Operators of small server rooms run 6 to 10 kVA online UPSs whose own batteries last only minutes. They need a rackmount extended battery module that lengthens the runtime, recharges itself from the mains, and passes both the DC and the mains connection on to another module. Up to ten may be linked; together they share the UPS's 30 A.

Service staff stock one battery, the sealed 12 V 7 Ah block of 151 x 65 x 94 mm (100 over its tabs). They change batteries from the front while the UPS runs on mains. Other equipment sits directly above and below, and cables fill the space behind, so cooling air may enter and leave only at the front.

DC connections must mate with the UPS's plug system: three keyed poles at 7.9 mm pitch with 8 mm overlap. Mains connections are an IEC 60320 C14 inlet and a sheet F outlet.

| Target or limit | Value |
|---|---|
| Volume | 2,000 a year |
| Factory cost, batteries included | 900 euros |
| Rack space, 19 inch, 3U | 450 wide x 133.35 mm high |
| Depth without the DC cord | 750 mm at most |
| Mass | 80 kg at most |
| Heaviest item lifted in service | 32 kg at most |
| Output | 240 V DC nominal, 30 A |
| Fault current, ten modules linked | 5 kA |
| Recharge to 90 %, from 200 to 240 V AC | 6 h at most |
| Room temperature | 0 to 40 °C |
| Hand force to draw batteries out | 150 N at most |
| Installed batteries stay put against a forward pull of | 250 N |
| Pull on the DC cord | 100 N |
| Touch protection | IP20; live parts only behind a tool |
| Earth path to any outer metal panel | 0.1 ohm at most |

## Design

**What the brief fixes**

240 V from 12 V blocks means twenty in series. At 2.5 kg each they weigh 50 kg, which leaves 30 kg for everything else. Three load cases matter: 30 A through every joint of the string, the batteries' weight while they hang out of the front, and the charger's heat, which has only the front to leave by.

**Twenty batteries in a 3U slot**

1. *Two trays of ten.* One tray would weigh about 56 kg, against a limit of 32. Four would be lighter but need twice the connectors and runners. Ten batteries, 2.5 kg of steel and a lid make 28 kg, and a parted tray holds 120 V instead of 240.

2. *Nine lengthwise, one crosswise.* Each tray has three columns of three, with the tenth battery across the back. A fourth lengthwise row would add 151 - 65 = 86 mm. The body would grow from 660 to 746 mm, and the fuse cover behind it would reach 757, over the limit.

3. *Height.* Floor 1.2, runner 1.2, glide tape 0.5, tray 1.2, foam tape 1 and battery with tabs 100 come to 105.1 mm. Above the tabs are 5.5 mm of air for insulation and a 2.5 mm lid. The remaining 17.7 mm under the cover is the air duct. With the 1.2 mm cover the body is 132 mm high.

**A steel case that carries a hanging tray**

4. *Steel DC01, 1.2 mm throughout the case.* Aluminium would save mass that the limit doesn't ask for, and it costs more and spot welds less easily. The cost aim decides for steel. At 2,000 a year the sheets are punched on a turret or laser cut, then folded; dies wouldn't pay. Tapped collars give M3 screws 2.4 mm of thread without loose nuts. The trays are galvanised, because sliding would wear paint.

5. *Channels as runners.* Each tray runs between two channels with 0.75 mm play a side. Both flanges are lined with polyethylene tape. The lower one carries the tray; the upper one bears on the tray's lid and stops it from tipping. Telescopic slides would need width and cost more.

6. *The front header is the limit.* With one tray drawn 360 mm, its centre of gravity lies 100 mm outside the runners. The middle of the header then carries 137 x 629/529 + 70 = 233 N. Over a span of 406 mm, flanges of 8 and 14 mm, with a section modulus of 166 mm³, would give 233 x 406/4/166 = 142 MPa with free ends. This is high for DC01, and no interlock keeps staff from drawing both trays. The header needs 2 x 163 x 406/4/70 = 473 mm³ to hold both at half DC01's 140 MPa yield. So its lower flange is 32 mm deep in the middle, and a strip welded under the upper flange reaches as far back; two folds that deep would foul the punch. Together they give 508 mm³, or 65 MPa with both trays out, and leave the charger its vents. Beside the trays' catches, where the lower flange is only 17 mm deep, it's 69 MPa.

7. *Keeping the trays in.* A retaining plate hangs on 45° hooks at the front of the channels and takes five M4 screws. The hooks carry it while the screws are driven, and hold its middle, where the inner edges of the trays push.

**Parting 120 V safely**

8. *Drawer connectors.* Each tray's plug meets a socket on the bulkhead as it slides home. The socket floats 1.5 mm each way, twice the tray's side play, and its earth pin is 2 mm longer, so it parts last. Loose plugs would have to be reached behind a 28 kg tray.

9. *Two kinds of protection.* Each tray has a 50 A fuse inside. At the rear, both poles pass a 32 A fuse and a 32 A breaker pole rated 10 kA, twice the fault current. The breaker sits in a 30 mm well, so knocks don't reach its handle at either end of its throw. The 30 A conductors are AWG10, with 6 mm² in the output cord.

**Charging, and cooling through the front**

10. *A 1.5 A charger with a 272 V float.* That is 13.6 V a battery. To replace 90 % of 7 Ah takes 6.3/1.5 = 4.2 h. One flyback converter on a 190 x 84 mm board does it. A power-factor stage would be a second converter; for the sake of cost it isn't in the model yet, though the harmonics call for it.

11. *A loop of air.* The charger loses about 45 W. A 50 mm fan draws an estimated 2.5 litres a second in over the right tray, blows it down the heat sink, and lets it out over the left tray. A foam baffle parts the streams. The air warms by 45/(1.2 x 1005 x 0.0025) = 15 K at most; the case sheds some heat, so I expect about 12 K. Without a fan, air would hardly move through a flat duct over half a metre long.

**Front and rear faces**

12. *Moulded bezels and lids.* Louvres, latches and pins come in one shot of ABS V0, where folded steel would need many pieces. The bezel is 34 mm deep: the tray's grip stands 22 mm out of the frame, then come 1.7 mm of air, a 1.8 mm baffle and an 8.5 mm grille. The lids are PC-ABS V0, as they take the pull on the tray and insulate the tabs.

13. *Cord.* An M20 gland sits in its own steel plate behind the rear panel. A pull on the cord presses the plate against the panel, so its four M3 screws needn't carry it.

**Bought parts**

Batteries, fuses, fuse holder, breaker, DIN rail, drawer and DC connectors, mains inlet and outlet, 10 A reset breaker, fan, transformer core and bobbin, gland, clinch hardware and screws are mostly standard; the 50 A tray fuse with push-on tabs may need a special order.

**Making**

- Case sheets: turret punch (bay walls and input cover by laser), press brake, powder coat with threads and earth faces masked.
- Frame with its header strip, walls, bulkhead and two brackets: spot welded into the chassis before coating. A copper bar laid in the header backs the strip's welds.
- Trays, breaker strap, gland plate: punched from galvanised sheet; trays and strap folded.
- Bezels and lids: injection moulded, 2.5 mm walls, 1° draft.
- Heat sink: sawn from an extrusion, drilled and tapped. Foam and film: die cut.
- Charger: etched and soldered board; transformer wound on a bought bobbin.

**Assembly**

1. Clinch, weld and coat the case.
2. Fit glide tape, baffle, insulator, charger, fan, bay sockets and fuse holder.
3. Connect leads and cord to the breaker and fuse holder while their terminal screws can be reached; build the rear panel with breaker, sockets and gland, and screw it in.
4. Connect mains and earths; put the plug on the cord; fit the small covers, then the top cover.
5. Fill each tray: plug, tape, ten batteries, fuse, jumpers, lid.
6. With the breaker off, slide in the trays; fit the plate.
7. Test earth, insulation, output and charging, then fit the bezels.

**Check against the brief**

- Volume: suits these processes at 2,000 a year.
- Cost: not costed; parts and work, with a power-factor stage, must be priced against the 900 euros before release. One sheet thickness and standard electrical parts serve it.
- Rack space: met by the case, 433 x 132 mm. Ears and rails aren't included, only their threads. The 1.35 mm of height left must take the rails' ledges and, with both trays out, about 0.6 mm of sag; to be tested in a rack.
- Depth: met, 671 mm over the fuse cover.
- Mass: met, 69 kg. Heaviest item: met, 28 kg.
- Output: to be tested. Wires, plugs and protection are rated for at least 30 A, but the push-on battery terminals and the 32 A parts have little in hand.
- Fault current: met for the breaker, at 10 kA. Not shown for the fuses: their makers must confirm a breaking capacity of at least 5 kA DC. The linked cords and connectors, which carry the current until it is cut off, are to be tested.
- Recharge: 4.2 h plus the final taper in a mild room, to be tested. At 40 °C the charger throttles. With a 1.2 W fan, at 2 litres a second, it would fall to about 1 A and take at least 6.3 h. The 2.3 W fan moves 1.25 times the air, which carries off the heat of about 1.2 A: 6.3/1.2 = 5.3 h leaves 0.7 h for losses and the final taper, to be tested.
- Room temperature: to be tested, with charging slowed above about 36 °C.
- Hand force: at polyethylene's usual friction of 0.2, 275 N x 0.2 = 55 N plus the connector for the first 260 mm, to be tested. The force then rises: at 360 mm the runners press with about 620 N, which makes 124 N. Nylon tape, at 0.3, would make 186 N there and miss the target from about 335 mm. Friction must stay below 150/620 = 0.24; to be tested.
- 250 N on a tray and 100 N on the cord: to be tested.
- Touch protection: designed for, to be tested. Plate, fuse cover and socket cover all need a screwdriver.
- Earth path: to be tested.
- Battery size: met, 151 x 65 x 94 mm and 100 over the tabs.
- Connectors: drawn as asked, with DC poles at 7.9 mm pitch and 8 mm overlap, a C14 inlet and a sheet F outlet. Whether the keys fit the UPS's plug is to be tested.
- Front-only air: met, as the case has vents only in front.
- Battery change from the front: missed so far. The trays come out there, but the breaker and the mains inlet, which staff must see to first, are at the rear. Controls in front have to be worked out, or the buyer asked whether staff can reach behind.

Still open: at full current the charger's harmonics exceed IEC 61000-3-2 class A, so it must get a power-factor stage, whose room and heat have to be worked out. Without that stage the charger draws an estimated 4.8 A at 200 V, so linking ten modules is missed on the mains side: a 10 A feed serves at most two charging at once, and whether a warm reset breaker holds their 9.6 A is to be tested. Question to the buyer: may the modules be split over several feeds, as even with that stage ten need at least 10 x 6.3/6 x 272/200 = 14 A? The float voltage isn't corrected for temperature, which costs battery life in a warm room; all linked chargers must lower it together, by a means yet to be designed. Hot batteries could also run away thermally, and the other chargers on the DC line would hold up a float that one module lowers. A sensor on each outer bay wall must therefore trip the breaker. The fuse contacts stay live with the breaker off, though shrouded. Nor does the breaker cut off the charger, so staff must also unplug its mains before they part a tray. An auxiliary contact on the breaker must stop the charger. Both safeguards are missed so far. Contact and trip would widen the breaker from 36 to about 63 mm, and its strap, with feet at the sides, to about 90, but the well is 77 mm wide. Where the feet can go, and how contact, trip and sensors are wired, has to be worked out. The header needs a load test.

I haven't yet put the breaker's contact and trip, the battery sensors and the power-factor stage into the model that follows; they hold up its release.

design.py (build123d, millimetres) builds the pieces and their assembly, and ends with product, the parts list, where each made piece names the folder of its shop programs. Its other words: bodies: what moves as one, the first standing still; joins: how the copies of a body hold; joints: a tree, each at 0 in the pose drawn; after: joints that move first; holds_by: the pair that keeps a setting, or hand, or load; loose: taken away before the rest moves; stops: copies that meet at the end of a range; order: each copy with the way it comes from, and how far; show: about six seconds of the product at work; comes_out: pulls right out; in_place: wound, tied or threaded where it sits; limbs: a latch, tab or flap that bends as part of its piece; yearly: how many are made in a year; spec: the ratings, loads, sizes and flows of such a product; turn: leaves its place by turning; tools: tool points with their payload; harnesses: wires and cables with their ends, holds and runs, cut to length. Part 1 of 2:

FILE: design.py
"""3U extended battery module: 240 V DC, 30 A, two slide-in trays of ten batteries, with its own charger."""
from functools import cache

from build123d import *


# Case
W, H, D = 433, 132, 660
T, R = 1.2, 1.2  # sheet thickness and inside bend radius
RELIEF, LAP = 3, 14  # corner relief and spot-welded lap
COLLAR = 1.2  # height of tapped collars
SINK_D, SINK_H = 5.5, 0.8
BEZEL, REAR = 34, D - T
INSIDE = W / 2 - T
EDGE = INSIDE - RELIEF
SKIRT, JOG = 12.5, T + 0.25
JOG_RUN = 5  # the joggle under the skirt is as long as the brake needs
FLANGE_TOP = H - SKIRT - JOG_RUN - 1
TAB_W, COVER_SCREW_Z = 27, 124.5
COVER_SCREWS = [(y, COVER_SCREW_Z) for y in (178, 378, 578)]
EAR_NUTS = [(y, z) for y in (53, 103, 338, 388) for z in (20.5, 110)] + [(520, 110)]
PANEL_SCREW = (595, 17)
MOUTH = 115.5  # top of the tray opening
HEADER_Z = (MOUTH + H - T) / 2
HEADER_LAP, HEADER_DEEP, HEADER_MID = 17, 32, 160  # the lower flange is deeper between the trays' catches
CLINCH_HOLE = 5.4

# Batteries and trays
BAT_L, BAT_W, BAT_H = 151, 65, 94
TAB_X, TAB_Y, TAB_Z = 21, -60, 99.6  # F2 tabs, 6.35 x 0.8
TAPE, FILM, GLIDE = 1, 0.5, 0.5
SLACK_W, SLACK_L, PLAY = 3, 4, 0.75  # 1 for each battery, and at each side of a tray
TRAY_W, TRAY_L = 3 * BAT_W + 2 * T + SLACK_W, 3 * BAT_L + BAT_W + 2 * T + SLACK_L
TRAY_X, TRAY_Y, TRAY_Z = T + PLAY + TRAY_W / 2, BEZEL + 6, 2 * T + GLIDE
BAT_ROWS, CROSS_ROW = [T + SLACK_L / 2 + (r + 0.5) * BAT_L for r in range(3)], TRAY_L - T - (SLACK_L + BAT_W) / 2
BAT_TOP, LEAD_IN = T + TAPE + BAT_H, 10
TAPES = [(0, y + s) for y in BAT_ROWS for s in (-45, 45)] + [(0, CROSS_ROW + s) for s in (-15, 15)]
LID_W, LID_L, LID_H, LID_Z = TRAY_W - 2 * T - 0.2, TRAY_L - T - 0.1, 13, BAT_TOP + 1
LID_SCREW_Y, LID_SCREW_Z, LID_HOLE, LID_HOLE_DEEP = (5, 260, 488), 8, 2.4, 8.7
GRIP_W, GRIP_OUT, GRIP_BAR = 106, 28, 8
CATCH_X, CATCH_W, CATCH_TIP, CATCH_ROOT, CATCH_H, CATCH_BEND = -5, 30, 328, 408, 4.5, 4
TRAY_OUT = 360  # where the catch meets the frame
CATCH_Y = TRAY_OUT + BEZEL + HEADER_LAP - TRAY_Y
BAY = TRAY_X + TRAY_W / 2 + PLAY
BULKHEAD = TRAY_Y + TRAY_L
WALL_L, WALL_H, WALL_FLANGE = BULKHEAD - BEZEL - T, MOUTH - T, 15
RUNNER_L, WALL_Z, TENON = WALL_L - LAP - RELIEF, T + WALL_H / 2, 30
CLEAT_H, CLEAT_OUT = 14, 8
CLEAT_SLOTS = [(x, WALL_Z - H / 2 + 2 * T - CLEAT_H / 2 - 1) for x in (-BAY - T, 0, BAY + T)]
BAFFLE_Y = BEZEL + 6
PLUG_W, PLUG_H, PLUG_NOSE, PLUG_BACK, PLUG_POLE, SOCKET_L = 12, 34, 16, 19, 10.5, 25  # drawer connector
PLUG_SCREWS, FLOAT, FLOAT_POST = [(0, -28), (0, 28)], 1.5, 6
PLATE_W, PLATE_H, PLATE_EDGE, PLATE_FLANGE = 426, 126, 53, 8
PLATE_SCREWS = [(x, y) for x in (-208, 208) for y in (-46, 38)] + [(0, HEADER_Z - H / 2)]

# Bezel
CELL, RIB, WIDE_RIB = 25.3, 2, 4.2
RIBS = [RIB] * 7 + [WIDE_RIB, WIDE_RIB, RIB, RIB, WIDE_RIB, RIB, RIB]
FIELD_W = (len(RIBS) + 1) * CELL + sum(RIBS)
COLUMNS = [(CELL - FIELD_W) / 2 + i * CELL + sum(RIBS[:i]) for i in range(len(RIBS) + 1)]
SEAM = (COLUMNS[7] + COLUMNS[8]) / 2
ROWS, PITCH, BAR, BOW = 15, 7.9, 3.7, 2.2
FIELD_H = ROWS * PITCH + BAR
WALL, GRILLE, DRAFT = 2.5, 8.5, 1
GRILLE_Z = BEZEL - GRILLE
BAFFLE_W, BAFFLE_T = 14, 1.8
BADGE_H, STRIP_H = 44, 8.2
SCOOP_L, SCOOP_W, SCOOP_DEEP, SCOOP_Z = 76, 14.5, 3, BEZEL - 7.5
BEZEL_SCREWS = [((COLUMNS[-2] + COLUMNS[-1]) / 2, s * 6 * PITCH) for s in (-1, 1)]
BEZEL_SEAT = BEZEL - 6
PINS = [(COLUMNS[i], 0) for i in (1, 6, 9, 13)]
LATCH_W, LATCH_T, BARB, LATCH_Y = 4.6, 2.6, 0.8, 4.5 * PITCH + BAR / 2
LATCH_EDGE, LATCH_BEND = 0.8, 2.5  # where the plate bears on the ramp, and the degrees that free it
BARB_FOOT, BARB_TIP = 0.25, -0.5  # the back of a barb is nearly 60 degrees steep
LATCHES = [(COLUMNS[i] + side * (CELL + BAFFLE_W) / 4, s) for i, side in ((1, -1), (6, -1), (8, 1)) for s in (-1, 1)]

# Rear panel, as seen from behind: to the right of the middle, above the floor
WELL_AT, WELL_W, WELL_H, WELL_DEEP = (168, H / 2), 77, 97, 30
WELL_SCREWS = [(-33.5, 55), (33.5, 55), (-30, -55), (30, -55)]
STRAP_SCREWS = [(x, y) for x in (-25, 25) for y in (-12.5, 12.5)]
POLE, BREAKER_H, NOSE, SHOULDER, NOSE_Z = 17.8, 81, 45, 44, 62  # DIN 43880 modular device
PIVOT, THROW, TERMINAL_Z, FORK_Z = (0, -9, 58), 70, 16, 31
RAIL_H, RAIL_Z = 7.5, -WELL_DEEP - T - SHOULDER  # IEC 60715 rail 35 x 7.5
RAIL_SCREWS = [(-4.8, 0), (4.8, 0)]
GLAND_AT, CABLE_D = (101, 102), 14.6
CORD_D = 14  # under its sleeve; the most that an M20 gland takes
GLAND_SCREWS = [(x, y) for x in (-16.5, 16.5) for y in (-14, 14)]
INPUT_AT, INPUT_W, INPUT_H, DC_POLE, POLE_LAP = (103, 33.5), 33.5, 65, 7.9, 8
INPUT_SCREWS = [(7, -27), (7, 27)]
SOCKET_W, SOCKET_H, SOCKET_SCREWS = 12, 42, [(-11, 0), (11, 0)]
RESET_AT, INLET_AT, OUTLET_AT = [(54.5, z) for z in (107.5, 84, 42.5)]
INLET_HOLE, OUTLET_HOLE, IEC_DEEP = (27.5, 20), (32.5, 24.8), 26  # IEC 60320 C14 and sheet F snap-in cut-outs, and depth over the tabs
IEC_PINS = [(-7, 2), (7, 2), (0, -2)]  # N, L, earth on the inlet; L, N, earth on the outlet
FUSE_AT, HOOD_W, HOOD_H, HOOD_DEEP, HOOD_FLANGE = (5.5, 64.5), 46.5, 63, 12, 11.5
HOOD_SCREWS = [(0, -38), (0, 38)]
FUSE_D, FUSE_L, FUSE_Z = 10.3, 38, 52  # IEC 60269 10 x 38
HOLDER_Z, HOLDER_NOSE, CARRIER_W, CARRIER_H = -54, 60, 14, 42
CARRIER_PIVOT, CARRIER_TILT = (0, -16, 55), 50

# Charger
PCB, PCB_L, PCB_W, STANDOFF = 1.6, 190, 84, 10
PCB_HOLES = [(x, y) for x in (5, PCB_L / 2, PCB_L - 5) for y in (5, PCB_W - 5)]
DC_HEADER_AT, DC_HEADER_PEGS = (178, 64), [(6, -6.2), (6, 6.2)]  # Mega-Fit, 600 V
SINK_AT, SINK_L, SINK_W, SINK_TALL, SINK_LIFT, SINK_WEB = (58, 22), 58, 20, 60, 6, 5
SINK_SCREWS, SINK_TAP, SINK_DRILL = [(x, -SINK_W / 2) for x in (-25.5, 25.5)], 10, 13
FET_X, RESISTOR_X, BRIDGE_X, FET_Z, LEAD_Z, LEAD_HOLE, PAD = 18, 0, -18, 20, 2.5, 1.5, 0.3
RESISTOR_PINS = [(RESISTOR_X + n * 2.54, LEAD_Z) for n in (-1, 1)]  # TO-220
FET_PINS = [(FET_X + n * 5.45, PAD + LEAD_Z) for n in (1, 0, -1)]  # TO-247
BRIDGE_PINS = [(BRIDGE_X + (n - 1.5) * 5.08, LEAD_Z) for n in range(4)]  # GBU
CORE_AT, CORE_Z, PIN_ROWS, PIN_HOLE = (125, 56), 22, 35.56, 1.3  # ETD 44 core and bobbin
BOBBIN_PINS = [(s * PIN_ROWS / 2, n * 5.08) for s in (-1, 1) for n in (4, 1, -3, -4)] + [(s * PIN_ROWS / 2, 2 * 5.08) for s in (-1, 1)]
COIL_L, COIL_D = 29.4, (17.4, 20.4, 27.4, 30.4)  # the secondary lies between the halves of the primary
FAN, FAN_T = 50, 15
FAN_SCREWS = [(x, y) for x in (-20, 20) for y in (-20, 20)]
DUCT_X, DUCT_Z, DUCT_W, DUCT_L = 74, 97, 70, 56
DUCT_H = H - T - 0.5 - DUCT_Z

# Earth
FLOOR_STUDS, TRAY_STUD = [(x, BULKHEAD + 14) for x in (-48, -80, -112)], (89, 500)
WASHER, LUG, LUGS = 0.8, 0.8, (1, 1, 2, 1, 1, 1, 1)

UP, DOWN = (Align.CENTER, Align.CENTER, Align.MIN), (Align.CENTER, Align.CENTER, Align.MAX)
CUT = Mode.SUBTRACT


def seats(points, z=0, on=Location()):
    return [on * Pos(x, y, z) for x, y in points]


def on_sides(points, x=W / 2):
    return [Pos(s * x, y, z) * Rot(0, s * 90, 0) for s in (-1, 1) for y, z in points]


def in_trays(places):
    return [tray * place for tray in TRAYS for place in places]


# Places
FLIP = Rot(180, 0, 0)
FRONT = Pos(0, BEZEL, H / 2) * Rot(90, 0, 0)
PANEL = Pos(0, REAR, 0) * Rot(90, 180, 0)
WELL, GLAND, INPUT, RESET, INLET, OUTLET, HOOD = [PANEL * Pos(*p) for p in (WELL_AT, GLAND_AT, INPUT_AT, RESET_AT, INLET_AT, OUTLET_AT, FUSE_AT)]
BREAKER = WELL * Pos(0, 0, RAIL_Z)
HOLDER = HOOD * Pos(0, 0, HOLDER_Z)
TAB_SEAT = PANEL * Pos(0, COVER_SCREW_Z, T)
FLOOR_SEATS = [Pos(x, REAR - 8.5, 0) * FLIP for x in (-62, -3)]
TRAYS = [Pos(s * TRAY_X, TRAY_Y, TRAY_Z) for s in (-1, 1)]
LEFT_WALLS, RIGHT_WALLS = [[Pos(x, BEZEL + T, WALL_Z) * Rot(0, -s * 90, 0) for x in sorted((0, s * (BAY + T)))] for s in (-1, 1)]
LID = Pos(0, 0, LID_Z)
LID_SEATS = on_sides([(y, LID_SCREW_Z) for y in LID_SCREW_Y], TRAY_W / 2) + [Pos(50, TRAY_L, LID_SCREW_Z) * Rot(-90, 0, 0)]
PLUG, BAY_STUD = [Pos(x, TRAY_L, z) * Rot(-90, 0, 0) for x, z in ((73, 62), (36, 82))]
SOCKET = PLUG * Pos(0, 0, T)
STUDS = seats(FLOOR_STUDS) + in_trays([BAY_STUD]) + in_trays(seats([TRAY_STUD]))
# The string of one tray, from minus to plus: the crosswise battery, then column by column.
STRING = [Pos(-17, CROSS_ROW, T + TAPE) * Rot(0, 0, -90)] + [Pos(c * BAT_W, y, T + TAPE) for c in (-1, 0, 1) for y in BAT_ROWS[::-1 if c else 1]]
TRAY_FUSE = STRING[-1] * Pos(TAB_X, 12, BAT_H + 5)
CHARGER = Pos(21, BULKHEAD + 4, STANDOFF)
SINK = CHARGER * Pos(*SINK_AT, PCB)
FET, RESISTOR, BRIDGE = [SINK * Pos(x, 0, FET_Z) * Rot(90, 180, 0) for x in (FET_X, RESISTOR_X, BRIDGE_X)]
CORE = CHARGER * Pos(*CORE_AT, PCB + CORE_Z)
DUCT = Pos(DUCT_X, BULKHEAD + T + DUCT_L / 2, DUCT_Z)
# Tie mounts: two on the duct, two on the floor, one on the bulkhead
TIES = (seats([(-20, 17), (20, 17)], -DUCT_L / 2, DUCT * Rot(90, 0, 0)) + seats([(-75, -632), (-75, -612)], -T, FLIP)
        + [Pos(150, BULKHEAD + T, 112) * Rot(90, 0, 0)])
FERRITE = Pos(-29, D + 100, 22.5) * Rot(0, 103, 0)
DC_PLUG = Pos(82, D + 110, 37) * Rot(0, -4, 0) * Rot(-90, 0, 0)


# Sheet-metal features
def folded(axis, start, end, *path):
    """A strip from start to end along axis, folded to path; the metal lies to the left of the path."""
    plane = {"x": Plane.YZ.offset(start), "y": Plane.XZ.offset(-end), "z": Plane.XY.offset(start)}[axis]
    with BuildPart() as strip:
        with BuildSketch(plane):
            with BuildLine():
                Polyline(path)
                offset(amount=T, side=Side.LEFT, kind=Kind.INTERSECTION)
            make_face()
        extrude(amount=end - start, dir=plane.z_dir)
        for a, b, c in zip(*[map(Vector, path[i:]) for i in range(3)]):
            for radius, corner in zip((R + T, R) if (b - a).cross(c - b).Z > 0 else (R, R + T),
                                      strip.edges().filter_by(Axis(plane.location)).sort_by_distance(plane.from_local_coords(b))):
                fillet(strip.edges().sort_by_distance(corner.center())[0], radius)
    return strip.part


def pierce(places, d, depth=T):
    with Locations(*places):
        Cylinder(d / 2, depth, align=DOWN, mode=CUT)


def window(places, w, h):
    with Locations(*places):
        Box(w, h, 2 * T, mode=CUT)


def countersink(places):
    pierce(places, SINK_D - 2 * SINK_H)
    with Locations(*places):
        Cone(SINK_D / 2 - SINK_H, SINK_D / 2, SINK_H, align=DOWN, mode=CUT)


def collar(places, under=T, thread=3):
    """Extruded and tapped holes in the sheet that lies so far under each screw's seat."""
    with Locations(*places), Locations((0, 0, -under)):
        Cylinder((thread + T) / 2, T + COLLAR, align=DOWN)
        Cylinder(thread / 2, T + COLLAR, align=DOWN, mode=CUT)


# Case
def make_chassis():
    side = [(W / 2, 0), (W / 2, H - SKIRT - JOG_RUN), (W / 2 - JOG, H - SKIRT), (W / 2 - JOG, H - T - R)]
    with BuildPart() as p:
        add(folded("y", BEZEL, REAR, *[(-x, z) for x, z in side[::-1]], *side))
        collar(on_sides(COVER_SCREWS), under=JOG)
        countersink(on_sides([PANEL_SCREW]) + FLOOR_SEATS)
        pierce(on_sides(EAR_NUTS), CLINCH_HOLE)
        pierce(seats(PCB_HOLES, T - STANDOFF, CHARGER), 4.2)
        pierce(seats(FLOOR_STUDS, T), 4)
    return p.part


def make_cover():
    with BuildPart() as p:
        add(folded("x", -TAB_W / 2, TAB_W / 2, (D, -SKIRT), (D, 0), (D - LAP, 0)))
        chamfer(p.edges().filter_by(Axis.Y).group_by(Axis.Z)[0], 3, 7, reference=p.faces().sort_by(Axis.Z)[0])
        add(folded("y", BEZEL, D - T - R, (W / 2, -SKIRT), (W / 2, 0), (-W / 2, 0), (-W / 2, -SKIRT)))
        with Locations((0, 0, -H)):
            countersink(on_sides(COVER_SCREWS) + [TAB_SEAT])
    return p.part


def make_front_frame():
    with BuildPart() as p:
        add(folded("z", T + RELIEF, FLANGE_TOP, (-INSIDE, LAP), (-INSIDE, 0), (INSIDE, 0), (INSIDE, LAP)))
        add(folded("x", -EDGE, EDGE, (LAP, H - T), (0, H - T), (0, T + RELIEF)))
        Box(2 * BAY, 2 * T, MOUTH + RELIEF, align=UP, mode=CUT)
        add(folded("x", RELIEF - BAY, BAY - RELIEF, (0, HEADER_Z), (0, MOUTH), (HEADER_LAP, MOUTH)))  # carries the walls, and stops the trays' catches
        with Locations((0, LAP, MOUTH)):
            Box(HEADER_MID, HEADER_DEEP - LAP, T, align=(Align.CENTER, Align.MIN, Align.MIN))
        with Locations(Pos(0, -BEZEL) * FRONT):
            collar(PLATE_SCREWS, under=0, thread=4)
            window(CLEAT_SLOTS, 3 * T, CLEAT_H + 6)
            with Locations((-TRAY_X, HEADER_Z - H / 2), (TRAY_X, HEADER_Z - H / 2)), GridLocations(7.5, 0, 19, 1):  # vents
                window([(0, 0)], 5, 5)
    return p.part


def make_header_strip():  # deepens the frame's upper flange, which the brake couldn't fold so deep
    with BuildPart() as p:
        Box(2 * BAY, HEADER_DEEP - RELIEF, T, align=(Align.CENTER, Align.MIN, Align.MAX))
    return p.part


def bay_wall(side):
    """A channel: the tray runs on one flange, and the other keeps it from tipping. Up is side * x."""
    x = WALL_H / 2
    cleat = [(-CLEAT_H, 0), (CLEAT_OUT - CLEAT_H, -CLEAT_OUT), (5, -CLEAT_OUT), (5, -5), (0, 0)]  # the retaining plate hangs on its slope
    with BuildPart() as p:
        add(folded("y", 0, RUNNER_L, (-x, WALL_FLANGE), (-x, 0), (x, 0), (x, WALL_FLANGE)))
        with BuildSketch():
            Rectangle(WALL_H - 2 * RELIEF, WALL_L, align=UP[1:])
            Rectangle(TENON, WALL_L + RELIEF, align=UP[1:])  # rests in the bulkhead
            Polygon([(side * up, y) for up, y in cleat[::side]], align=None)
        extrude(amount=T)
    return p.part


def make_left_bay_wall():
    return bay_wall(-1)


def make_right_bay_wall():
    return bay_wall(1)


def make_air_baffle():  # parts the air over one tray from that over the other
    with BuildPart() as p:
        with BuildSketch():
            RectangleRounded(16, BULKHEAD - BAFFLE_Y - 0.5, 2, align=Align.MIN)
            with Locations((16, 0)):  # passes under the header strip
                Rectangle(2 * T, BEZEL + HEADER_DEEP - BAFFLE_Y + 1, align=(Align.MAX, Align.MIN), mode=CUT)
        extrude(amount=10)
    return p.part


def make_bulkhead():
    with BuildPart() as p:
        add(folded("z", T + RELIEF, FLANGE_TOP, (INSIDE, -LAP), (INSIDE, 0), (-INSIDE, 0), (-INSIDE, -LAP)))
        add(folded("x", -EDGE, EDGE, (-LAP, T), (0, T), (0, H - T), (-2 * LAP, H - T)))
        with Locations((0, -BULKHEAD - T)):
            window(in_trays([SOCKET]), PLUG_W + 6, PLUG_H + 6)
            pierce(in_trays(seats(PLUG_SCREWS, 0, SOCKET)), 4.2)
            pierce(in_trays([BAY_STUD * Pos(0, 0, T)]), 4)
        with Locations(Plane.XZ):
            for x, count in ((DUCT_X, 6), (-TRAY_X, 16)):  # air comes over the right tray into the duct, and leaves over the left
                with Locations((x, 118)), GridLocations(11, 0, count, 1):
                    window([(0, 0)], 8.5, 15)
            window([(s * (BAY + T / 2), WALL_Z + 0.5) for s in (-1, 1)], T + 0.4, TENON + 1)  # take the walls' tenons
            window([(0, WALL_Z + 0.5)], 2 * T + 0.4, TENON + 1)
    return p.part


def make_fuse_bracket():
    y, foot, top = NOSE / 2, BULKHEAD + T - REAR - HOLDER_Z, -RAIL_H - T
    with BuildPart() as p:
        add(folded("x", -10.5, 10.5, (-y - LAP, foot), (-y, foot), (-y, top), (y, top), (y, foot), (y + LAP, foot)))
        collar(RAIL_SCREWS, under=RAIL_H, thread=4)
    return p.part


def make_fan_bracket():
    """A duct from the bulkhead's vents to the fan under its floor; the cover is its top."""
    x, y = DUCT_W / 2, DUCT_L / 2
    with BuildPart() as p:
        add(folded("x", RELIEF - x, x - RELIEF, (T - y, -LAP), (T - y, 0), (y, 0), (y, DUCT_H)))
        add(folded("y", RELIEF - y, y - RELIEF, (-x, DUCT_H), (-x, 0), (x, 0), (x, DUCT_H)))
        with Locations((0, 0, DUCT_H)), GridLocations(DUCT_W - T, 0, 2, 1):  # close the corners
            Box(T, DUCT_L, DUCT_H - 2 * RELIEF, align=DOWN)
        pierce([(0, 0, T)], FAN - 5)
        pierce(seats(FAN_SCREWS, T), 4.5)
    return p.part


def make_rear_panel():
    side, reach, foot = W / 2 - JOG, PANEL_SCREW[0] - REAR - 8, (-10, 75)
    with BuildPart() as p:
        add(folded("y", T + RELIEF, FLANGE_TOP, (side, reach), (side, 0), (-side, 0), (-side, reach)))
        add(folded("x", -EDGE, EDGE, (H - T, -10), (H - T, 0), (T + 0.2, 0)))
        window([(sum(foot) / 2, T)], foot[1] - foot[0] + 2 * RELIEF, 2 * RELIEF)
        add(folded("x", *foot, (LAP, 0), (T, 0), (T, -LAP)))
        with Locations(PANEL.inverse()):
            collar(FLOOR_SEATS + [TAB_SEAT])
            collar(on_sides([PANEL_SCREW]), under=JOG)
        with Locations(WELL_AT):
            window([(0, 0)], WELL_W, WELL_H)
            countersink(WELL_SCREWS)
        with Locations(GLAND_AT):
            pierce([(0, 0)], 25)
            countersink(GLAND_SCREWS)
        with Locations(INPUT_AT):
            window([(0, 0)], SOCKET_W + 0.4, SOCKET_H + 0.4)
            countersink(SOCKET_SCREWS)
            collar(INPUT_SCREWS, under=0)
        with Locations(FUSE_AT):
            window([(0, 0)], 2 * POLE + 2, NOSE + 2)
            collar(HOOD_SCREWS, under=0)
        window([INLET_AT], *INLET_HOLE)
        window([OUTLET_AT], *OUTLET_HOLE)
        pierce([RESET_AT], 11.2)
    return p.part


def make_breaker_well():
    x, y, z, gap = WELL_W / 2, WELL_H / 2, -WELL_DEEP, RELIEF - T
    with BuildPart() as p:
        add(folded("x", gap - x, x - gap, (y + 12, -T), (y, -T), (y, z), (-y, z), (-y, -T), (-y - 12, -T)))
        add(folded("y", gap - y, y - gap, (x, -T), (x, z), (-x, z), (-x, -T)))
        window([(0, 0, z)], 2 * POLE + 1, NOSE + 1)
        pierce(seats(STRAP_SCREWS, z), 3.4)
        collar(WELL_SCREWS)
    return p.part


def make_breaker_strap():
    x, z = POLE + 0.5, SHOULDER
    with BuildPart() as p:
        add(folded("y", -19, 19, (x + 13, z), (x, z), (x, -RAIL_H), (-x, -RAIL_H), (-x, z), (-x - 13, z)))
        collar(seats(STRAP_SCREWS, z), under=0)
        pierce(seats(RAIL_SCREWS, -RAIL_H), CLINCH_HOLE)
    return p.part


def make_gland_plate():
    with BuildPart() as p:
        Box(44, 38, T, align=DOWN)
        pierce([(0, 0)], 20.3)  # gland hole M20
        collar(GLAND_SCREWS, under=0)
    return p.part


def make_fuse_cover():
    x, y, z, edge = HOOD_W / 2, HOOD_H / 2, HOOD_DEEP, HOOD_H / 2 + HOOD_FLANGE
    with BuildPart() as p:
        add(folded("x", RELIEF - x, x - RELIEF, (edge, T), (y, T), (y, z), (-y, z), (-y, T), (-edge, T)))  # relieved corners
        add(folded("y", RELIEF - y, y - RELIEF, (x, 0), (x, z), (-x, z), (-x, 0)))
        with GridLocations(HOOD_W - T, 0, 2, 1):
            Box(T, HOOD_H, HOOD_DEEP - 2 * RELIEF, align=UP)
        with GridLocations(0, y + 2 + edge, 1, 2):
            Box(HOOD_W, HOOD_FLANGE - 2, T, align=UP)
        countersink(seats(HOOD_SCREWS, T))
    return p.part


def make_input_cover():
    with BuildPart() as p:
        with BuildSketch(), Locations((-RELIEF / 2, 0)):
            RectangleRounded(INPUT_W - RELIEF, INPUT_H, 1.5)
        extrude(amount=T)
        add(folded("y", -24, 24, (0, 0), (INPUT_W / 2, 0), (INPUT_W / 2, 8)))
        pierce(seats(INPUT_SCREWS, T), 3.4)
    return p.part


def make_retaining_plate():
    top = PLATE_H / 2
    with BuildPart() as p:
        add(folded("x", -PLATE_W / 2, PLATE_W / 2, (-top, PLATE_FLANGE), (-top, 0), (PLATE_EDGE, 0)))
        for x in (-PLATE_W / 2, -40, 14, PLATE_W / 2 - 26):  # tabs that carry the bezels, clear of most of the frame's vents
            add(folded("x", x, x + 26, (0, 0), (top, 0), (top, PLATE_FLANGE)))
        Box(16, top, T, align=(Align.CENTER, Align.MIN, Align.MIN))  # ear for the middle screw, by which the plate also braces the frame
        window([(s * TRAY_X, PLATE_EDGE) for s in (-1, 1)], GRIP_W + 4, 86)  # for the trays' handles and a hand
        window([(x, s * (LATCH_Y + LATCH_EDGE - 2.5)) for x, s in LATCHES], 6, 5)
        window(CLEAT_SLOTS, 3 * T, CLEAT_H + 2)
        pierce(seats(PINS, T), 3.8)
        pierce(seats(PLATE_SCREWS, T), 5.5)  # wide, as the cleats place the plate
        collar(seats(BEZEL_SCREWS, T), under=0)
    return p.part


# Bezel: the rim lies on z = 0 and the face looks up
def louvre_field():
    """Where the grille has its full depth; the border and the two label pads are cored out from behind."""
    with BuildSketch() as s:
        Rectangle(FIELD_W + 2 * RIB, FIELD_H - BAR)
        with Locations((COLUMNS[0] - WALL, 0)):
            Rectangle(CELL + 2 * WALL, BADGE_H - 2 * WALL, mode=CUT)
        with Locations((BEZEL_SCREWS[0][0] + WALL, (STRIP_H - FIELD_H) / 2)):
            Rectangle(2 * (CELL + WALL), STRIP_H + RIB, mode=CUT)
    return s.sketch


def bezel_hollow():
    with BuildPart() as p:
        with BuildSketch():
            Rectangle(W - 2 * WALL, H - 2 * WALL)
        extrude(amount=GRILLE_Z, taper=DRAFT)
        with BuildSketch(Plane.XY.offset(GRILLE_Z)):
            Rectangle(W - 2 * WALL - 5, H - 2 * WALL - 1.5)
            add(louvre_field(), mode=CUT)
        extrude(amount=GRILLE - BAR, taper=DRAFT)
    return p.part


@cache
def louvre_column(low, high):
    """The air in one column of bowed louvres."""
    with BuildPart() as bars:
        with BuildSketch(Plane.XY.offset(GRILLE_Z)), GridLocations(0, PITCH, 1, ROWS + 1):
            Rectangle(CELL + 1, BAR)
        extrude(amount=GRILLE, taper=DRAFT)
        with BuildSketch(Plane.XZ):
            with BuildLine():
                arc = SagittaArc((-CELL / 2, BEZEL - WALL), (CELL / 2, BEZEL - WALL), BOW)
                Polyline(arc @ 1, (CELL / 2, 0), (-CELL / 2, 0), arc @ 0)
            make_face()
        extrude(amount=H, both=True, mode=Mode.INTERSECT)
    with BuildPart() as p:
        with BuildSketch(Pos(0, (low + high) / 2, BEZEL) * FLIP):
            Rectangle(CELL, high - low)
        extrude(amount=GRILLE, taper=DRAFT)
        add(bars.part, mode=CUT)
    return p.part


def latch():
    """An arm with a sloped barb, which lets go at a pull; sections are (z, width, back, front)."""
    with BuildPart() as p:
        for z, w, back, front in ((GRILLE_Z, LATCH_W, -LATCH_T - 0.3, 0), (BARB_FOOT, 4, -2, LATCH_EDGE - 0.4),
                                  (BARB_TIP, 4, -2, LATCH_EDGE + BARB), (-3.2, 3.6, -1.8, -0.4)):
            with BuildSketch(Plane.XY.offset(z)), Locations((0, (back + front) / 2)):
                Rectangle(w, front - back)
        loft(ruled=True)
    return p.part


def latch_places(side):
    return [Pos(x, s * LATCH_Y) * Rot(0, 0, 90 - 90 * s) for x, s in LATCHES if (x - SEAM) * side > 0]


def scoop(side):
    """The air in the finger scoop at one end."""
    with BuildPart() as p:
        with BuildSketch(Plane((side * W / 2, 0, 0), x_dir=(0, -side, 0), z_dir=(-side, 0, 0))):
            with BuildLine():
                arc = SagittaArc((-SCOOP_L / 2, SCOOP_Z), (SCOOP_L / 2, SCOOP_Z), -SCOOP_W)
                Line(arc @ 1, arc @ 0)
            make_face()
        extrude(amount=SCOOP_DEEP, taper=3)
    return p.part


def turned(*profile):
    with BuildPart() as p:
        with BuildSketch(Plane.XZ):
            Polygon((0, profile[0][1]), *profile, (0, profile[-1][1]), align=None)
        revolve()
    return p.part


def bezel_half(side):
    def own(items):
        return [item for item in items if (item[0] - SEAM) * side > 0]

    top = FIELD_H / 2
    columns = own([(COLUMNS[0], -top, -BADGE_H / 2), (COLUMNS[0], BADGE_H / 2, top)]
                  + [(x, -top, top) for x in COLUMNS[1:-2]] + [(x, STRIP_H - top, top) for x in COLUMNS[-2:]])
    with BuildPart() as p:
        with BuildSketch():
            RectangleRounded(W, H, 1.8)
        extrude(amount=BEZEL, taper=DRAFT)
        fillet(p.edges().group_by(Axis.Z)[-1], 0.8)
        add(bezel_hollow(), mode=CUT)
        split(bisect_by=Plane(Pos(SEAM + side * 0.25, 0) * Rot(0, side * 90.6, 0)))
        with BuildSketch(Pos(side * (W / 2 - 3), 0, GRILLE_Z) * FLIP):  # pad behind the scoop
            Rectangle(3.4, SCOOP_L + 4)
        extrude(amount=GRILLE_Z - SCOOP_Z + SCOOP_W + WALL, taper=DRAFT)
        add(scoop(side), mode=CUT)
        add([Pos(x, 0) * louvre_column(low, high) for x, low, high in columns], mode=CUT)
        with BuildPart():
            with BuildSketch(Plane.XY.offset(GRILLE_Z)):  # a baffle behind each column
                for x, low, high in columns:
                    with Locations((x, (low + high) / 2)):
                        Rectangle(BAFFLE_W, high - low + 1)
                add(louvre_field(), mode=Mode.INTERSECT)
            extrude(amount=-BAFFLE_T)
            for place in seats(own(PINS)):  # pointed, and longer than the latches
                add(place * turned((0.6, -5.2), (1.6, -1), (2, GRILLE_Z - BAFFLE_T)))
            with Locations(*latch_places(side)):
                add(latch())
            for place in seats(own(BEZEL_SCREWS)):
                add(place * turned((3.5, T), (3.8, GRILLE_Z), (5.65, GRILLE_Z), (5.5, BEZEL)))
        for place in seats(own(BEZEL_SCREWS)):
            add(place * turned((2, T), (1.7, BEZEL_SEAT), (4, BEZEL_SEAT), (4.15, BEZEL)), mode=CUT)
    return p.part


def make_left_bezel():
    return bezel_half(-1)


def make_right_bezel():
    return bezel_half(1)


# Trays
def make_tray():
    x, top, bend, back = TRAY_W / 2, LID_Z + LID_H - 0.8, TRAY_L - LEAD_IN, TRAY_W / 2 - 7
    lead_in = [(x, bend - LAP), (x, bend), (x - LEAD_IN / 2, TRAY_L - 1)]
    with BuildPart() as p:
        add(folded("y", RELIEF, bend - 4, (-x, top), (-x, 0), (x, 0), (x, top)))
        add(folded("x", RELIEF - x, x - RELIEF, (0, LID_Z), (0, 0), (LAP, 0)))
        add(folded("x", -back, back, (bend - LAP, 0), (TRAY_L, 0), (TRAY_L, top)))
        for path in (lead_in, [(-u, v) for u, v in lead_in[::-1]]):
            add(folded("z", 2 * RELIEF, top, *path))
        with Locations((0, PLAY + BEZEL - TRAY_Y, 2 * RELIEF)), GridLocations(TRAY_W - T, 0, 2, 1):
            Box(T, LAP, top - 2 * RELIEF, align=(Align.CENTER, Align.MIN, Align.MIN))  # noses that the retaining plate stops
        window([PLUG], PLUG_W + 0.4, PLUG_H + 0.4)
        countersink(seats(PLUG_SCREWS, 0, PLUG) + [LID * seat for seat in LID_SEATS])
        pierce(seats([TRAY_STUD], T), 4)
    return p.part


def lid_shape(inset=0):
    """The lid with its handle, or with an inset the hollow under both."""
    x, hand = LID_W / 2, GRIP_OUT - GRIP_BAR
    with BuildPart() as p:
        with BuildSketch():
            Polygon((0, 0), (x, 0), (x, LID_L - LEAD_IN), (x - 6, LID_L), (0, LID_L), align=None)
            mirror(about=Plane.YZ)
            RectangleRounded(GRIP_W, 2 * GRIP_OUT, GRIP_BAR + 4)
            if inset:
                offset(amount=-inset)
        extrude(amount=LID_H - inset, taper=DRAFT)
        fillet(p.edges().group_by(Axis.Z)[-1], 0.6 if inset else 1.5)
        with BuildSketch(Pos(0, -hand / 2, LID_H) * FLIP):
            RectangleRounded(GRIP_W - 2 * (GRIP_BAR - inset), hand + 2 * inset, 4 + inset)
        extrude(amount=LID_H, taper=DRAFT, mode=CUT)
        if not inset:
            fillet(p.faces().sort_by(Axis.Z)[-1].inner_wires()[0].edges(), 1.5)
    return p.part


def make_tray_lid():
    ceiling, top, arm = Plane.XY.offset(LID_H - WALL), Plane.XY.offset(LID_H), CATCH_ROOT - CATCH_TIP
    ribs = [(s * BAT_W / 2, y + 28) for y in BAT_ROWS for s in (-1, 1)] + [(s * BAT_W / 2, CROSS_ROW + s * 18) for s in (-1, 1)]
    with BuildPart() as hollow:
        add(lid_shape(WALL))
        with BuildSketch(ceiling):  # screw bosses
            for seat in LID_SEATS:
                with Locations((seat.position.X, seat.position.Y)):
                    Rectangle(2 * LID_HOLE_DEEP + 3, 6, rotation=90 * round(seat.z_axis.direction.Y))
        extrude(amount=-5.5, taper=DRAFT, mode=CUT)
    with BuildPart() as p:
        add(lid_shape())
        add(hollow.part, mode=CUT)
        pierce(LID_SEATS, LID_HOLE, LID_HOLE_DEEP)
        with BuildSketch(ceiling), Locations(*ribs):  # hold the batteries down on their tape
            Rectangle(20, 1.6)
        extrude(amount=BAT_TOP - LID_Z - LID_H + WALL, taper=DRAFT)
        with BuildSketch(top):  # slots too narrow for a finger let out the gas, and free the arm of the catch
            with Locations((CATCH_X, CATCH_ROOT)):
                Rectangle(CATCH_W + 2 * WALL, arm + WALL, align=DOWN[1:])
                Rectangle(CATCH_W, arm, align=DOWN[1:], mode=CUT)
            with Locations(*[(0, y) for y in BAT_ROWS[:2]]), GridLocations(20, 0, 6, 1):
                SlotOverall(30, WALL, rotation=90)
        extrude(amount=-WALL, mode=CUT)
        with BuildPart():  # its barb meets the frame; a thumb on the arm's tip lets the tray out
            with BuildSketch(top), Locations((CATCH_X, CATCH_Y)), GridLocations(6, 0, 5, 1):
                Rectangle(1.8, 16, align=UP[1:])
            extrude(amount=CATCH_H, taper=DRAFT)
            split(bisect_by=Plane(Pos(0, CATCH_Y + 2, LID_H + CATCH_H) * Rot(164, 0, 0)))
    return p.part


def make_battery_tape():
    with BuildPart() as p:
        with BuildSketch():
            RectangleRounded(160, 10, 2)
        extrude(amount=TAPE)
    return p.part


def make_battery():
    with BuildPart() as p:
        with BuildSketch():
            RectangleRounded(BAT_W, BAT_L, 2)
        extrude(amount=BAT_H)
        with GridLocations(2 * TAB_X, 0, 2, 1):
            with Locations((0, TAB_Y - 8, BAT_H)):
                Box(6.35, 0.8, TAB_Z + 0.4 - BAT_H, align=UP)
            with Locations((0, TAB_Y - 4, TAB_Z)):
                Box(6.35, 8, 0.8)
    return p.part


def make_tray_fuse():
    with BuildPart() as p:
        Box(10, FUSE_L, 10)
        Box(6.35, FUSE_L + 16, 0.8)
    return p.part


def make_tray_plug():
    """The battery side: its contacts lie deep in the bores of the nose."""
    with BuildPart() as p:
        Box(PLUG_W, PLUG_H, PLUG_NOSE, align=UP)
        chamfer(p.edges().group_by(Axis.Z)[-1], 1.5)
        Box(PLUG_W, PLUG_H, PLUG_BACK, align=DOWN)
        with GridLocations(0, PLUG_POLE, 1, 3):
            Cylinder(2.2, PLUG_NOSE, align=UP, mode=CUT)
        with Locations((0, 0, -T)):
            Box(18, 66, 5, align=DOWN)
            pierce(PLUG_SCREWS, 3, 5)
    return p.part


def make_bay_socket():
    """Floats on two posts; a funnel finds the plug, and the earth pin meets it first."""
    with BuildPart() as p:
        Box(PLUG_W + 8, PLUG_H + 8, SOCKET_L, align=UP)
        Box(PLUG_W + 8, 68, FLOAT_POST - T - 0.3, align=UP)
        Box(PLUG_W + 0.4, PLUG_H + 0.4, PLUG_NOSE, align=UP, mode=CUT)
        chamfer(p.faces().sort_by(Axis.Z)[0].inner_wires()[0].edges(), 2.8)
        with Locations(*PLUG_SCREWS):
            Hole(2.1 + FLOAT)
        for n, length in ((-1, 10), (0, 10), (1, 12)):
            with Locations((0, n * PLUG_POLE, PLUG_NOSE)):
                Cylinder(2, length, align=DOWN)
    return p.part


# Charger
def make_charger_board():
    with BuildPart() as p:
        Box(PCB_L, PCB_W, PCB, align=Align.MIN)
        pierce(seats(PCB_HOLES, PCB) + seats(SINK_SCREWS, PCB, Pos(*SINK_AT)), 3.2, PCB)
        pierce(seats(DC_HEADER_PEGS, PCB, Pos(*DC_HEADER_AT)), 3, PCB)
        pierce(seats(BOBBIN_PINS, PCB, Pos(*CORE_AT)), PIN_HOLE, PCB)
        pierce(seats(FET_PINS + RESISTOR_PINS + BRIDGE_PINS, PCB, Pos(*SINK_AT)), LEAD_HOLE, PCB)
    return p.part


def make_insulator():
    with BuildPart() as p:
        with BuildSketch(), Locations((PCB_L / 2, PCB_W / 2)):
            RectangleRounded(PCB_L + 4, PCB_W + 4, 3)
        extrude(amount=FILM)
        pierce(seats(PCB_HOLES, FILM), 5)
    return p.part


def sink_profile():
    with BuildSketch() as s:
        Rectangle(SINK_L, SINK_WEB, align=DOWN[1:])
        with GridLocations(6, 0, 6, 1):
            Rectangle(1.6, SINK_W, align=DOWN[1:])
        with Locations(*SINK_SCREWS):
            Rectangle(7, SINK_W)
    return s.sketch


def make_heat_sink():
    with BuildPart() as p:
        extrude(Plane.XY.offset(SINK_LIFT) * sink_profile(), amount=SINK_TALL)
        for d, depth in ((3, SINK_TAP), (2.5, SINK_DRILL)):
            pierce([seat * FLIP for seat in seats(SINK_SCREWS, SINK_LIFT)], d, depth)
        pierce([SINK.inverse() * place for place in (FET, RESISTOR, BRIDGE)], 3, SINK_WEB)
    return p.part


def power_package(w, h, over, thickness, leads):
    """The body reaches so far over its screw."""
    with BuildPart() as p:
        with Locations((0, over - h / 2)):
            Box(w, h, thickness, align=UP)
        with Locations(*[(x, 3 - FET_Z, LEAD_Z) for x in leads]):
            Box(1.2, 12, 0.6)
        Hole(1.8)
    return p.part


def make_transistor():
    return power_package(16, 21, 6, 5, [x - FET_X for x, _ in FET_PINS])


def make_rectifier():
    return power_package(22, 18.5, 3.5, 3.5, [x - BRIDGE_X for x, _ in BRIDGE_PINS])


def make_clamp_resistor():
    return power_package(10.4, 16.2, 3.2, 3.5, [x - RESISTOR_X for x, _ in RESISTOR_PINS])


def make_thermal_pad():
    with BuildPart() as p:
        with Locations((0, -5)):
            Box(18, 26, PAD, align=UP)
        Hole(1.6)
    return p.part


def make_core_half():
    with BuildPart() as p:
        Box(22.3, 44, 14.8, align=(Align.MIN, Align.CENTER, Align.CENTER))
        with BuildSketch(Plane.YZ):
            Circle(33.3 / 2)
            Circle(14.7 / 2, mode=CUT)
        extrude(amount=16.5, mode=CUT)
        Box(2.6, 16, 16, mode=CUT)  # air gap for 130 nH a turn squared
    return p.part


def make_bobbin():
    with BuildPart() as p:
        with Locations(Plane.YZ):
            Cylinder(16.1, COIL_L + 2.4)
            Cylinder(16.1, COIL_L, mode=CUT)
            Cylinder(COIL_D[0] / 2, COIL_L)
            Hole(7.7)
        with Locations((0, 0, -CORE_Z)):
            with GridLocations(PIN_ROWS, 0, 2, 1):
                Box(5, 46, CORE_Z - 7.6, align=UP)
            with Locations(*BOBBIN_PINS):
                Cylinder(0.5, 3.5, align=DOWN)
    return p.part


def winding(bore, outside):
    with BuildPart() as p:
        with BuildSketch(Plane.YZ):
            Circle(outside / 2)
            Circle(bore / 2, mode=CUT)
        extrude(amount=COIL_L / 2, both=True)
    return p.part


def make_primary_winding():
    return winding(*COIL_D[:2])


def make_secondary_winding():
    return winding(*COIL_D[1:3])


def make_outer_primary_winding():
    return winding(*COIL_D[2:])


def make_fan():  # blows down through the heat sink
    with BuildPart() as p:
        with BuildSketch():
            RectangleRounded(FAN, FAN, 4)
            Circle(FAN / 2 - 1.5, mode=CUT)
            Circle(12)
            with PolarLocations(17.5, 7):
                Rectangle(13, 3)
            with Locations(*FAN_SCREWS):
                Circle(1.65, mode=CUT)
        extrude(amount=FAN_T)
    return p.part


def make_fuse():
    with BuildPart() as p:
        Cylinder(5, FUSE_L)
        with Locations((0, 0, 5 - FUSE_L / 2), (0, 0, FUSE_L / 2 - 5)):
            Cylinder(FUSE_D / 2, 10)
    return p.part


# Bought parts of the rear panel
def make_din_rail():
    with BuildPart() as p:
        with BuildSketch(Plane.YZ):
            Polygon((0, -RAIL_H), (13.5, -RAIL_H), (13.5, -1), (17.5, -1), (17.5, 0), (12.5, 0), (12.5, 1 - RAIL_H), (0, 1 - RAIL_H), align=None)
            mirror(about=Plane.YZ)
        extrude(amount=POLE - 0.8, both=True)
        with BuildSketch():
            SlotOverall(15, 5.3)
        extrude(amount=-RAIL_H, mode=CUT)
    return p.part


def modular_body(nose_z):
    """Two poles of a DIN 43880 modular device."""
    with BuildPart() as p:
        with BuildSketch(Plane.YZ):
            with Locations((0, -5)):
                Rectangle(BREAKER_H, SHOULDER + 5, align=UP[1:])
            Rectangle(NOSE, nose_z, align=UP[1:])
            # DIN foot: a fixed hook above, a sprung catch with a lead-in below
            Polygon((-19, -5), (16, -5), (16, -1.2), (17.6, -1.2), (17.6, 0), (-17.6, 0), (-17.6, -1.2), (-16.3, -1.2), (-16.3, -2), align=None, mode=CUT)
        extrude(amount=POLE, both=True)
        with Locations((0, 0, nose_z)):
            Box(0.4, NOSE, 0.8, mode=CUT)  # seam between the poles
        with GridLocations(POLE, 0, 2, 1):
            with Locations((0, 0, SHOULDER)), GridLocations(0, 64, 1, 2):
                Hole(3.5, 8)  # terminal screws
            with Locations((0, 0, TERMINAL_Z)), GridLocations(0, BREAKER_H, 1, 2):
                Box(9, 12, 9, mode=CUT)  # terminal mouths
            with Locations((0, 0, FORK_Z)), GridLocations(0, BREAKER_H, 1, 2):
                Box(12.5, 24, 2.5, mode=CUT)  # second entries, for forks
    return p.part


def make_dc_breaker():
    with BuildPart() as p:
        add(modular_body(NOSE_Z))
        with GridLocations(POLE, 0, 2, 1):
            with Locations(PIVOT):
                Cylinder(7.2, 9.4, rotation=(0, 90, 0), mode=CUT)
            with Locations((4, 7.5, NOSE_Z)):
                Box(5, 2.5, 1.6, mode=CUT)  # position flag
    return p.part


def make_fuse_holder():
    with BuildPart() as p:
        add(modular_body(HOLDER_NOSE))
        with Locations((0, 0, HOLDER_NOSE)), GridLocations(POLE, 0, 2, 1):
            Box(CARRIER_W + 0.4, CARRIER_H + 0.4, 17, align=DOWN, mode=CUT)
    return p.part


def make_fuse_carrier():
    """Tilts both fuses out of their shrouded contacts; only then can they be drawn from its bores."""
    with BuildPart() as p:
        with Locations((0, 0, HOLDER_NOSE)), GridLocations(POLE, 0, 2, 1):
            Box(CARRIER_W, CARRIER_H, 14.5, align=DOWN)
        fillet(p.edges().filter_by(Axis.X).group_by(Axis.Z)[-1].group_by(Axis.Y)[0], 5)
        with Locations((0, CARRIER_H / 2 - 3, HOLDER_NOSE)):
            Box(POLE + CARRIER_W, 6, 4, align=UP)
        with Locations((0, 5, FUSE_Z)), GridLocations(POLE, 0, 2, 1):
            Cylinder(FUSE_D / 2 + 0.1, FUSE_L + 10, rotation=(90, 0, 0), mode=CUT)
    return p.part


def make_breaker_handle():
    with BuildPart() as p:
        with GridLocations(POLE, 0, 2, 1):
            Cylinder(7, 9, rotation=(0, 90, 0))
            Box(9, 5, 13, align=UP)
        with BuildSketch(Plane.YZ), Locations((0, 14.5)):
            RectangleRounded(6.5, 6.5, 1.5)
        extrude(amount=POLE - 0.5, both=True)
    return p.part


def iec_face(grow=0):
    """The outline of an IEC 60320 C13 connector, earth pin down."""
    with BuildSketch() as s:
        Rectangle(23 + 2 * grow, 15.5 + 2 * grow)
        chamfer(s.vertices().group_by(Axis.Y)[0], 4.5 + grow / 2)
        fillet(s.vertices().group_by(Axis.Y)[-1], 2 + grow)
    return s.sketch


def iec_body(w, h, hole):
    x = hole[0] / 2
    with BuildPart() as p:
        with BuildSketch():
            RectangleRounded(w, h, 1)
        extrude(amount=2.5)
        Box(hole[0] - 0.2, hole[1] - 0.2, IEC_DEEP - 8, align=DOWN)
        with BuildSketch(Plane.XZ), Locations((0, -T)):  # snap barbs
            Polygon((-x - 0.5, 0), (1 - x, -8), (x - 1, -8), (x + 0.5, 0), align=None)
        extrude(amount=3, both=True)
        with Locations(*IEC_PINS):
            Box(0.8, 6.3, IEC_DEEP, align=DOWN)
    return p.part


def make_ac_inlet():
    with BuildPart() as p:
        add(iec_body(31, 24, INLET_HOLE))
        extrude(Pos(0, 0, 2.5) * iec_face(0.5), amount=-17, mode=CUT)
        for pin, length in zip(seats(IEC_PINS, -14.5), (12, 12, 15)):
            with Locations(pin):
                Box(2, 4, length, align=UP)
    return p.part


def make_ac_outlet():
    with BuildPart() as p:
        add(iec_body(34.5, 27, OUTLET_HOLE))
        with BuildSketch(Plane.XY.offset(2.5)):
            add(iec_face(1.6))
            add(iec_face(), mode=CUT)
            with Locations(*IEC_PINS):
                Rectangle(2.4, 5)
        extrude(amount=-17, mode=CUT)
    return p.part


def make_ac_breaker():
    with BuildPart() as p:
        Cylinder(5.5, 7, align=UP)
        Box(28, 14, 28, align=DOWN)
        with GridLocations(14, 0, 2, 1):
            Box(0.8, 6.3, 36, align=DOWN)
        pierce([(0, 0, 7)], 8.1, 7)
    return p.part


def make_reset_button():
    with BuildPart() as p:
        Cylinder(4, 10, align=UP)
        fillet(p.edges().sort_by(Axis.Z)[-1], 1)
    return p.part


def ring(outside, bore, height, notches=0):
    with BuildPart() as p:
        with BuildSketch():
            Circle(outside / 2)
            Circle(bore / 2, mode=CUT)
            if notches:
                with PolarLocations(outside / 2, notches):
                    Rectangle(0.8, 0.8, rotation=45, mode=CUT)
        extrude(amount=height)
    return p.part


def make_input_socket():
    """Three of the plug's own shrouded poles, flush with the panel; the earth's contact is the long kind that meets first."""
    with BuildPart() as p:
        Box(SOCKET_W, SOCKET_H, T + 26, align=DOWN)
        Box(DC_POLE + 0.4, 3 * DC_POLE + 0.4, POLE_LAP + 0.5, align=DOWN, mode=CUT)
        with BuildSketch(Plane.YZ):  # takes the plug's latch, which keys it, behind a ledge
            Polygon((-15.5, 0), (-18.4, 0), (-18.4, -2.8), (-19.5, -2.8), (-19.5, -9), (-15.5, -9), align=None)
        extrude(amount=4.5, both=True, mode=CUT)
        add([Plane((0, n * DC_POLE, 0), x_dir=(0, 0, 1), z_dir=(1, 0, 0)) * make_plug_pole(2 * POLE_LAP) for n in (-1, 0, 1)])
        with Locations((0, 0, -T)):
            with GridLocations(SOCKET_W + 9, 0, 2, 1):
                Box(9, 12, 5, align=DOWN)
            pierce(SOCKET_SCREWS, 3, 5)
    return p.part


def make_gland():
    with BuildPart() as p:
        Cylinder(12, 10, align=UP)
        fillet(p.edges().sort_by(Axis.Z)[-1], 3)
        Cylinder(10, 8, align=DOWN)  # M20 x 1.5
        Hole(CORD_D / 2)
    return p.part


def nut(thread, flats, height):
    with BuildPart() as p:
        with BuildSketch():
            RegularPolygon(flats / 2, 6, major_radius=False)
            Circle(thread / 2, mode=CUT)
        extrude(amount=height)
    return p.part


def make_ferrite():
    with BuildPart() as p:
        with BuildSketch(Plane.XZ):
            with Locations((13, 0)), GridLocations(0, 12.5, 1, 4):  # four ring cores
                RectangleRounded(9, 13, 1.2)
            Polygon((CABLE_D / 2, -29), (12, -29), (16, -25), (16, 25), (12, 29), (CABLE_D / 2, 29), align=None)  # shrink tube
        revolve()
    return p.part


def make_plug_shell():
    with BuildPart() as p:
        with BuildSketch() as s:
            Polygon((0, -18.5), (11, -18.5), (19, -14), (50, -14), (50, 14), (19, 14), (11, 18.5), (0, 18.5), align=None)
            fillet(s.vertices(), 1.5)
        extrude(amount=11, both=True)
        with BuildSketch():  # latch
            Polygon((21, 14), (26, 14), (26, 16.5), (56, 16.5), (56, 18), (53, 19), (53, 18.3), (21, 18.3), align=None)
        extrude(amount=4, both=True)
        with Locations((37.5, 0)):
            Box(25, 3 * DC_POLE, DC_POLE, mode=CUT)
        with Locations((5, 0, 11)):
            Box(10, 33, 10, mode=CUT)  # seat of the cable clamp
        Cylinder(CABLE_D / 2, 22, rotation=(0, 90, 0), mode=CUT)
        with Locations((26, 0, 11), (26, 0, -11)):
            Box(10, 18, 1, mode=CUT)  # grips
        with Locations((43, 0, 11), (43, 0, -11)), GridLocations(0, DC_POLE, 1, 2):
            Box(14, 1, 1, mode=CUT)
        pierce(seats([(5, -12.5), (5, 12.5)], 6), 3, 7)
    return p.part


def make_plug_pole(length=33):
    """A genderless pole: the contact lies on a tongue under a hood, which takes the tongue of its mate."""
    with BuildPart() as p:
        with Locations((-length / 2, 0)):
            Box(length, DC_POLE, DC_POLE)
        with Locations((-POLE_LAP / 2, 0)):
            Box(POLE_LAP, DC_POLE, DC_POLE, align=DOWN, mode=CUT)
            Box(POLE_LAP, 5.5, 2.7, align=UP, mode=CUT)
            Box(POLE_LAP, 5.3, 2.5, align=DOWN)
    return p.part


def make_plug_clamp():
    with BuildPart() as p:
        with BuildSketch(Plane.YZ):
            Circle(CABLE_D / 2 + 1.5)
            with Locations((0, 6)):
                Rectangle(32, 1.5, align=UP[1:])
                Rectangle(32, 20, align=DOWN[1:], mode=CUT)
            Circle(CABLE_D / 2, mode=CUT)
        extrude(amount=4.5, both=True)
        pierce(seats([(0, -12.5), (0, 12.5)], 7.5), 3.4, 1.5)
    return p.part


def make_tie_mount():
    with BuildPart() as p:
        Box(19, 19, 1.5, align=DOWN)
        Box(9, 6, 4.5, align=DOWN)
        with Locations((0, 0, -1.5)):
            Box(5, 6, 1.6, align=DOWN, mode=CUT)
    return p.part

def make_flat_screw(length=6):
    with BuildPart() as p:
        Cone(SINK_D / 2 - SINK_H, SINK_D / 2, SINK_H, align=DOWN)
        Cylinder(1.5, length, align=DOWN)
        with PolarLocations(0, 2, angular_range=180):
            Box(2.8, 0.7, 0.7, align=DOWN, mode=CUT)
    return p.part


if __name__ == "__main__":
    def pan_screw(d, length):
        """ISO 7045, and the 4.2 of ISO 7049."""
        across, high = {3: (5.6, 2.4), 4: (8, 3.1), 4.2: (8, 3.5)}[d]
        with BuildPart() as p:
            Cylinder(across / 2, high, align=UP)
            fillet(p.edges().sort_by(Axis.Z)[-1], high / 2)
            Cylinder(d / 2, length, align=DOWN)
            with Locations((0, 0, high)), PolarLocations(0, 2, angular_range=180):
                Box(d, 0.7, high, mode=CUT)
        return p.part

    def copies(piece, places):
        return [place * piece for place in places]

    flat_screw, short_screw, pole = make_flat_screw(), pan_screw(3, 6), make_plug_pole()
    clinch_nut = ring(7.9, 4, 2) + ring(CLINCH_HOLE, 4, -0.9)
    glides = [wall * Pos(flange * s * (WALL_H / 2 - T - GLIDE / 2), RUNNER_L / 2, 8.7)  # on the lower flanges, then on the upper ones
              for flange in (1, -1) for s, walls in ((1, LEFT_WALLS), (-1, RIGHT_WALLS)) for wall in walls]
    assembly = Compound(children=[
        Location() * make_chassis(),  # Chassis-1
        *copies(make_left_bay_wall(), LEFT_WALLS),  # Left bay wall
        *copies(make_right_bay_wall(), RIGHT_WALLS),  # Right bay wall
        *copies(Box(GLIDE, RUNNER_L, 12), glides),  # Glide tape
        Pos(5, BAFFLE_Y, MOUTH) * Rot(0, -90, 0) * make_air_baffle(),  # Air baffle-1
        Pos(0, BEZEL) * make_front_frame(),  # Front frame-1
        Pos(0, BEZEL + RELIEF, H - 2 * T) * make_header_strip(),  # Header strip-1
        Pos(0, BULKHEAD + T) * make_bulkhead(),  # Bulkhead-1
        HOLDER * make_fuse_bracket(),  # Fuse bracket-1
        DUCT * make_fan_bracket(),  # Fan bracket-1
        *copies(clinch_nut, [p * FLIP for p in on_sides(EAR_NUTS, INSIDE)]),  # Ear nut
        *copies(clinch_nut, [p * FLIP for p in seats(RAIL_SCREWS, -RAIL_H - T, BREAKER)]),  # Rail nut
        *copies(ring(4.2, 3, STANDOFF), seats(PCB_HOLES, -STANDOFF, CHARGER)),  # Standoff
        *copies(Cylinder(2, 12, align=UP), STUDS),  # Earth stud
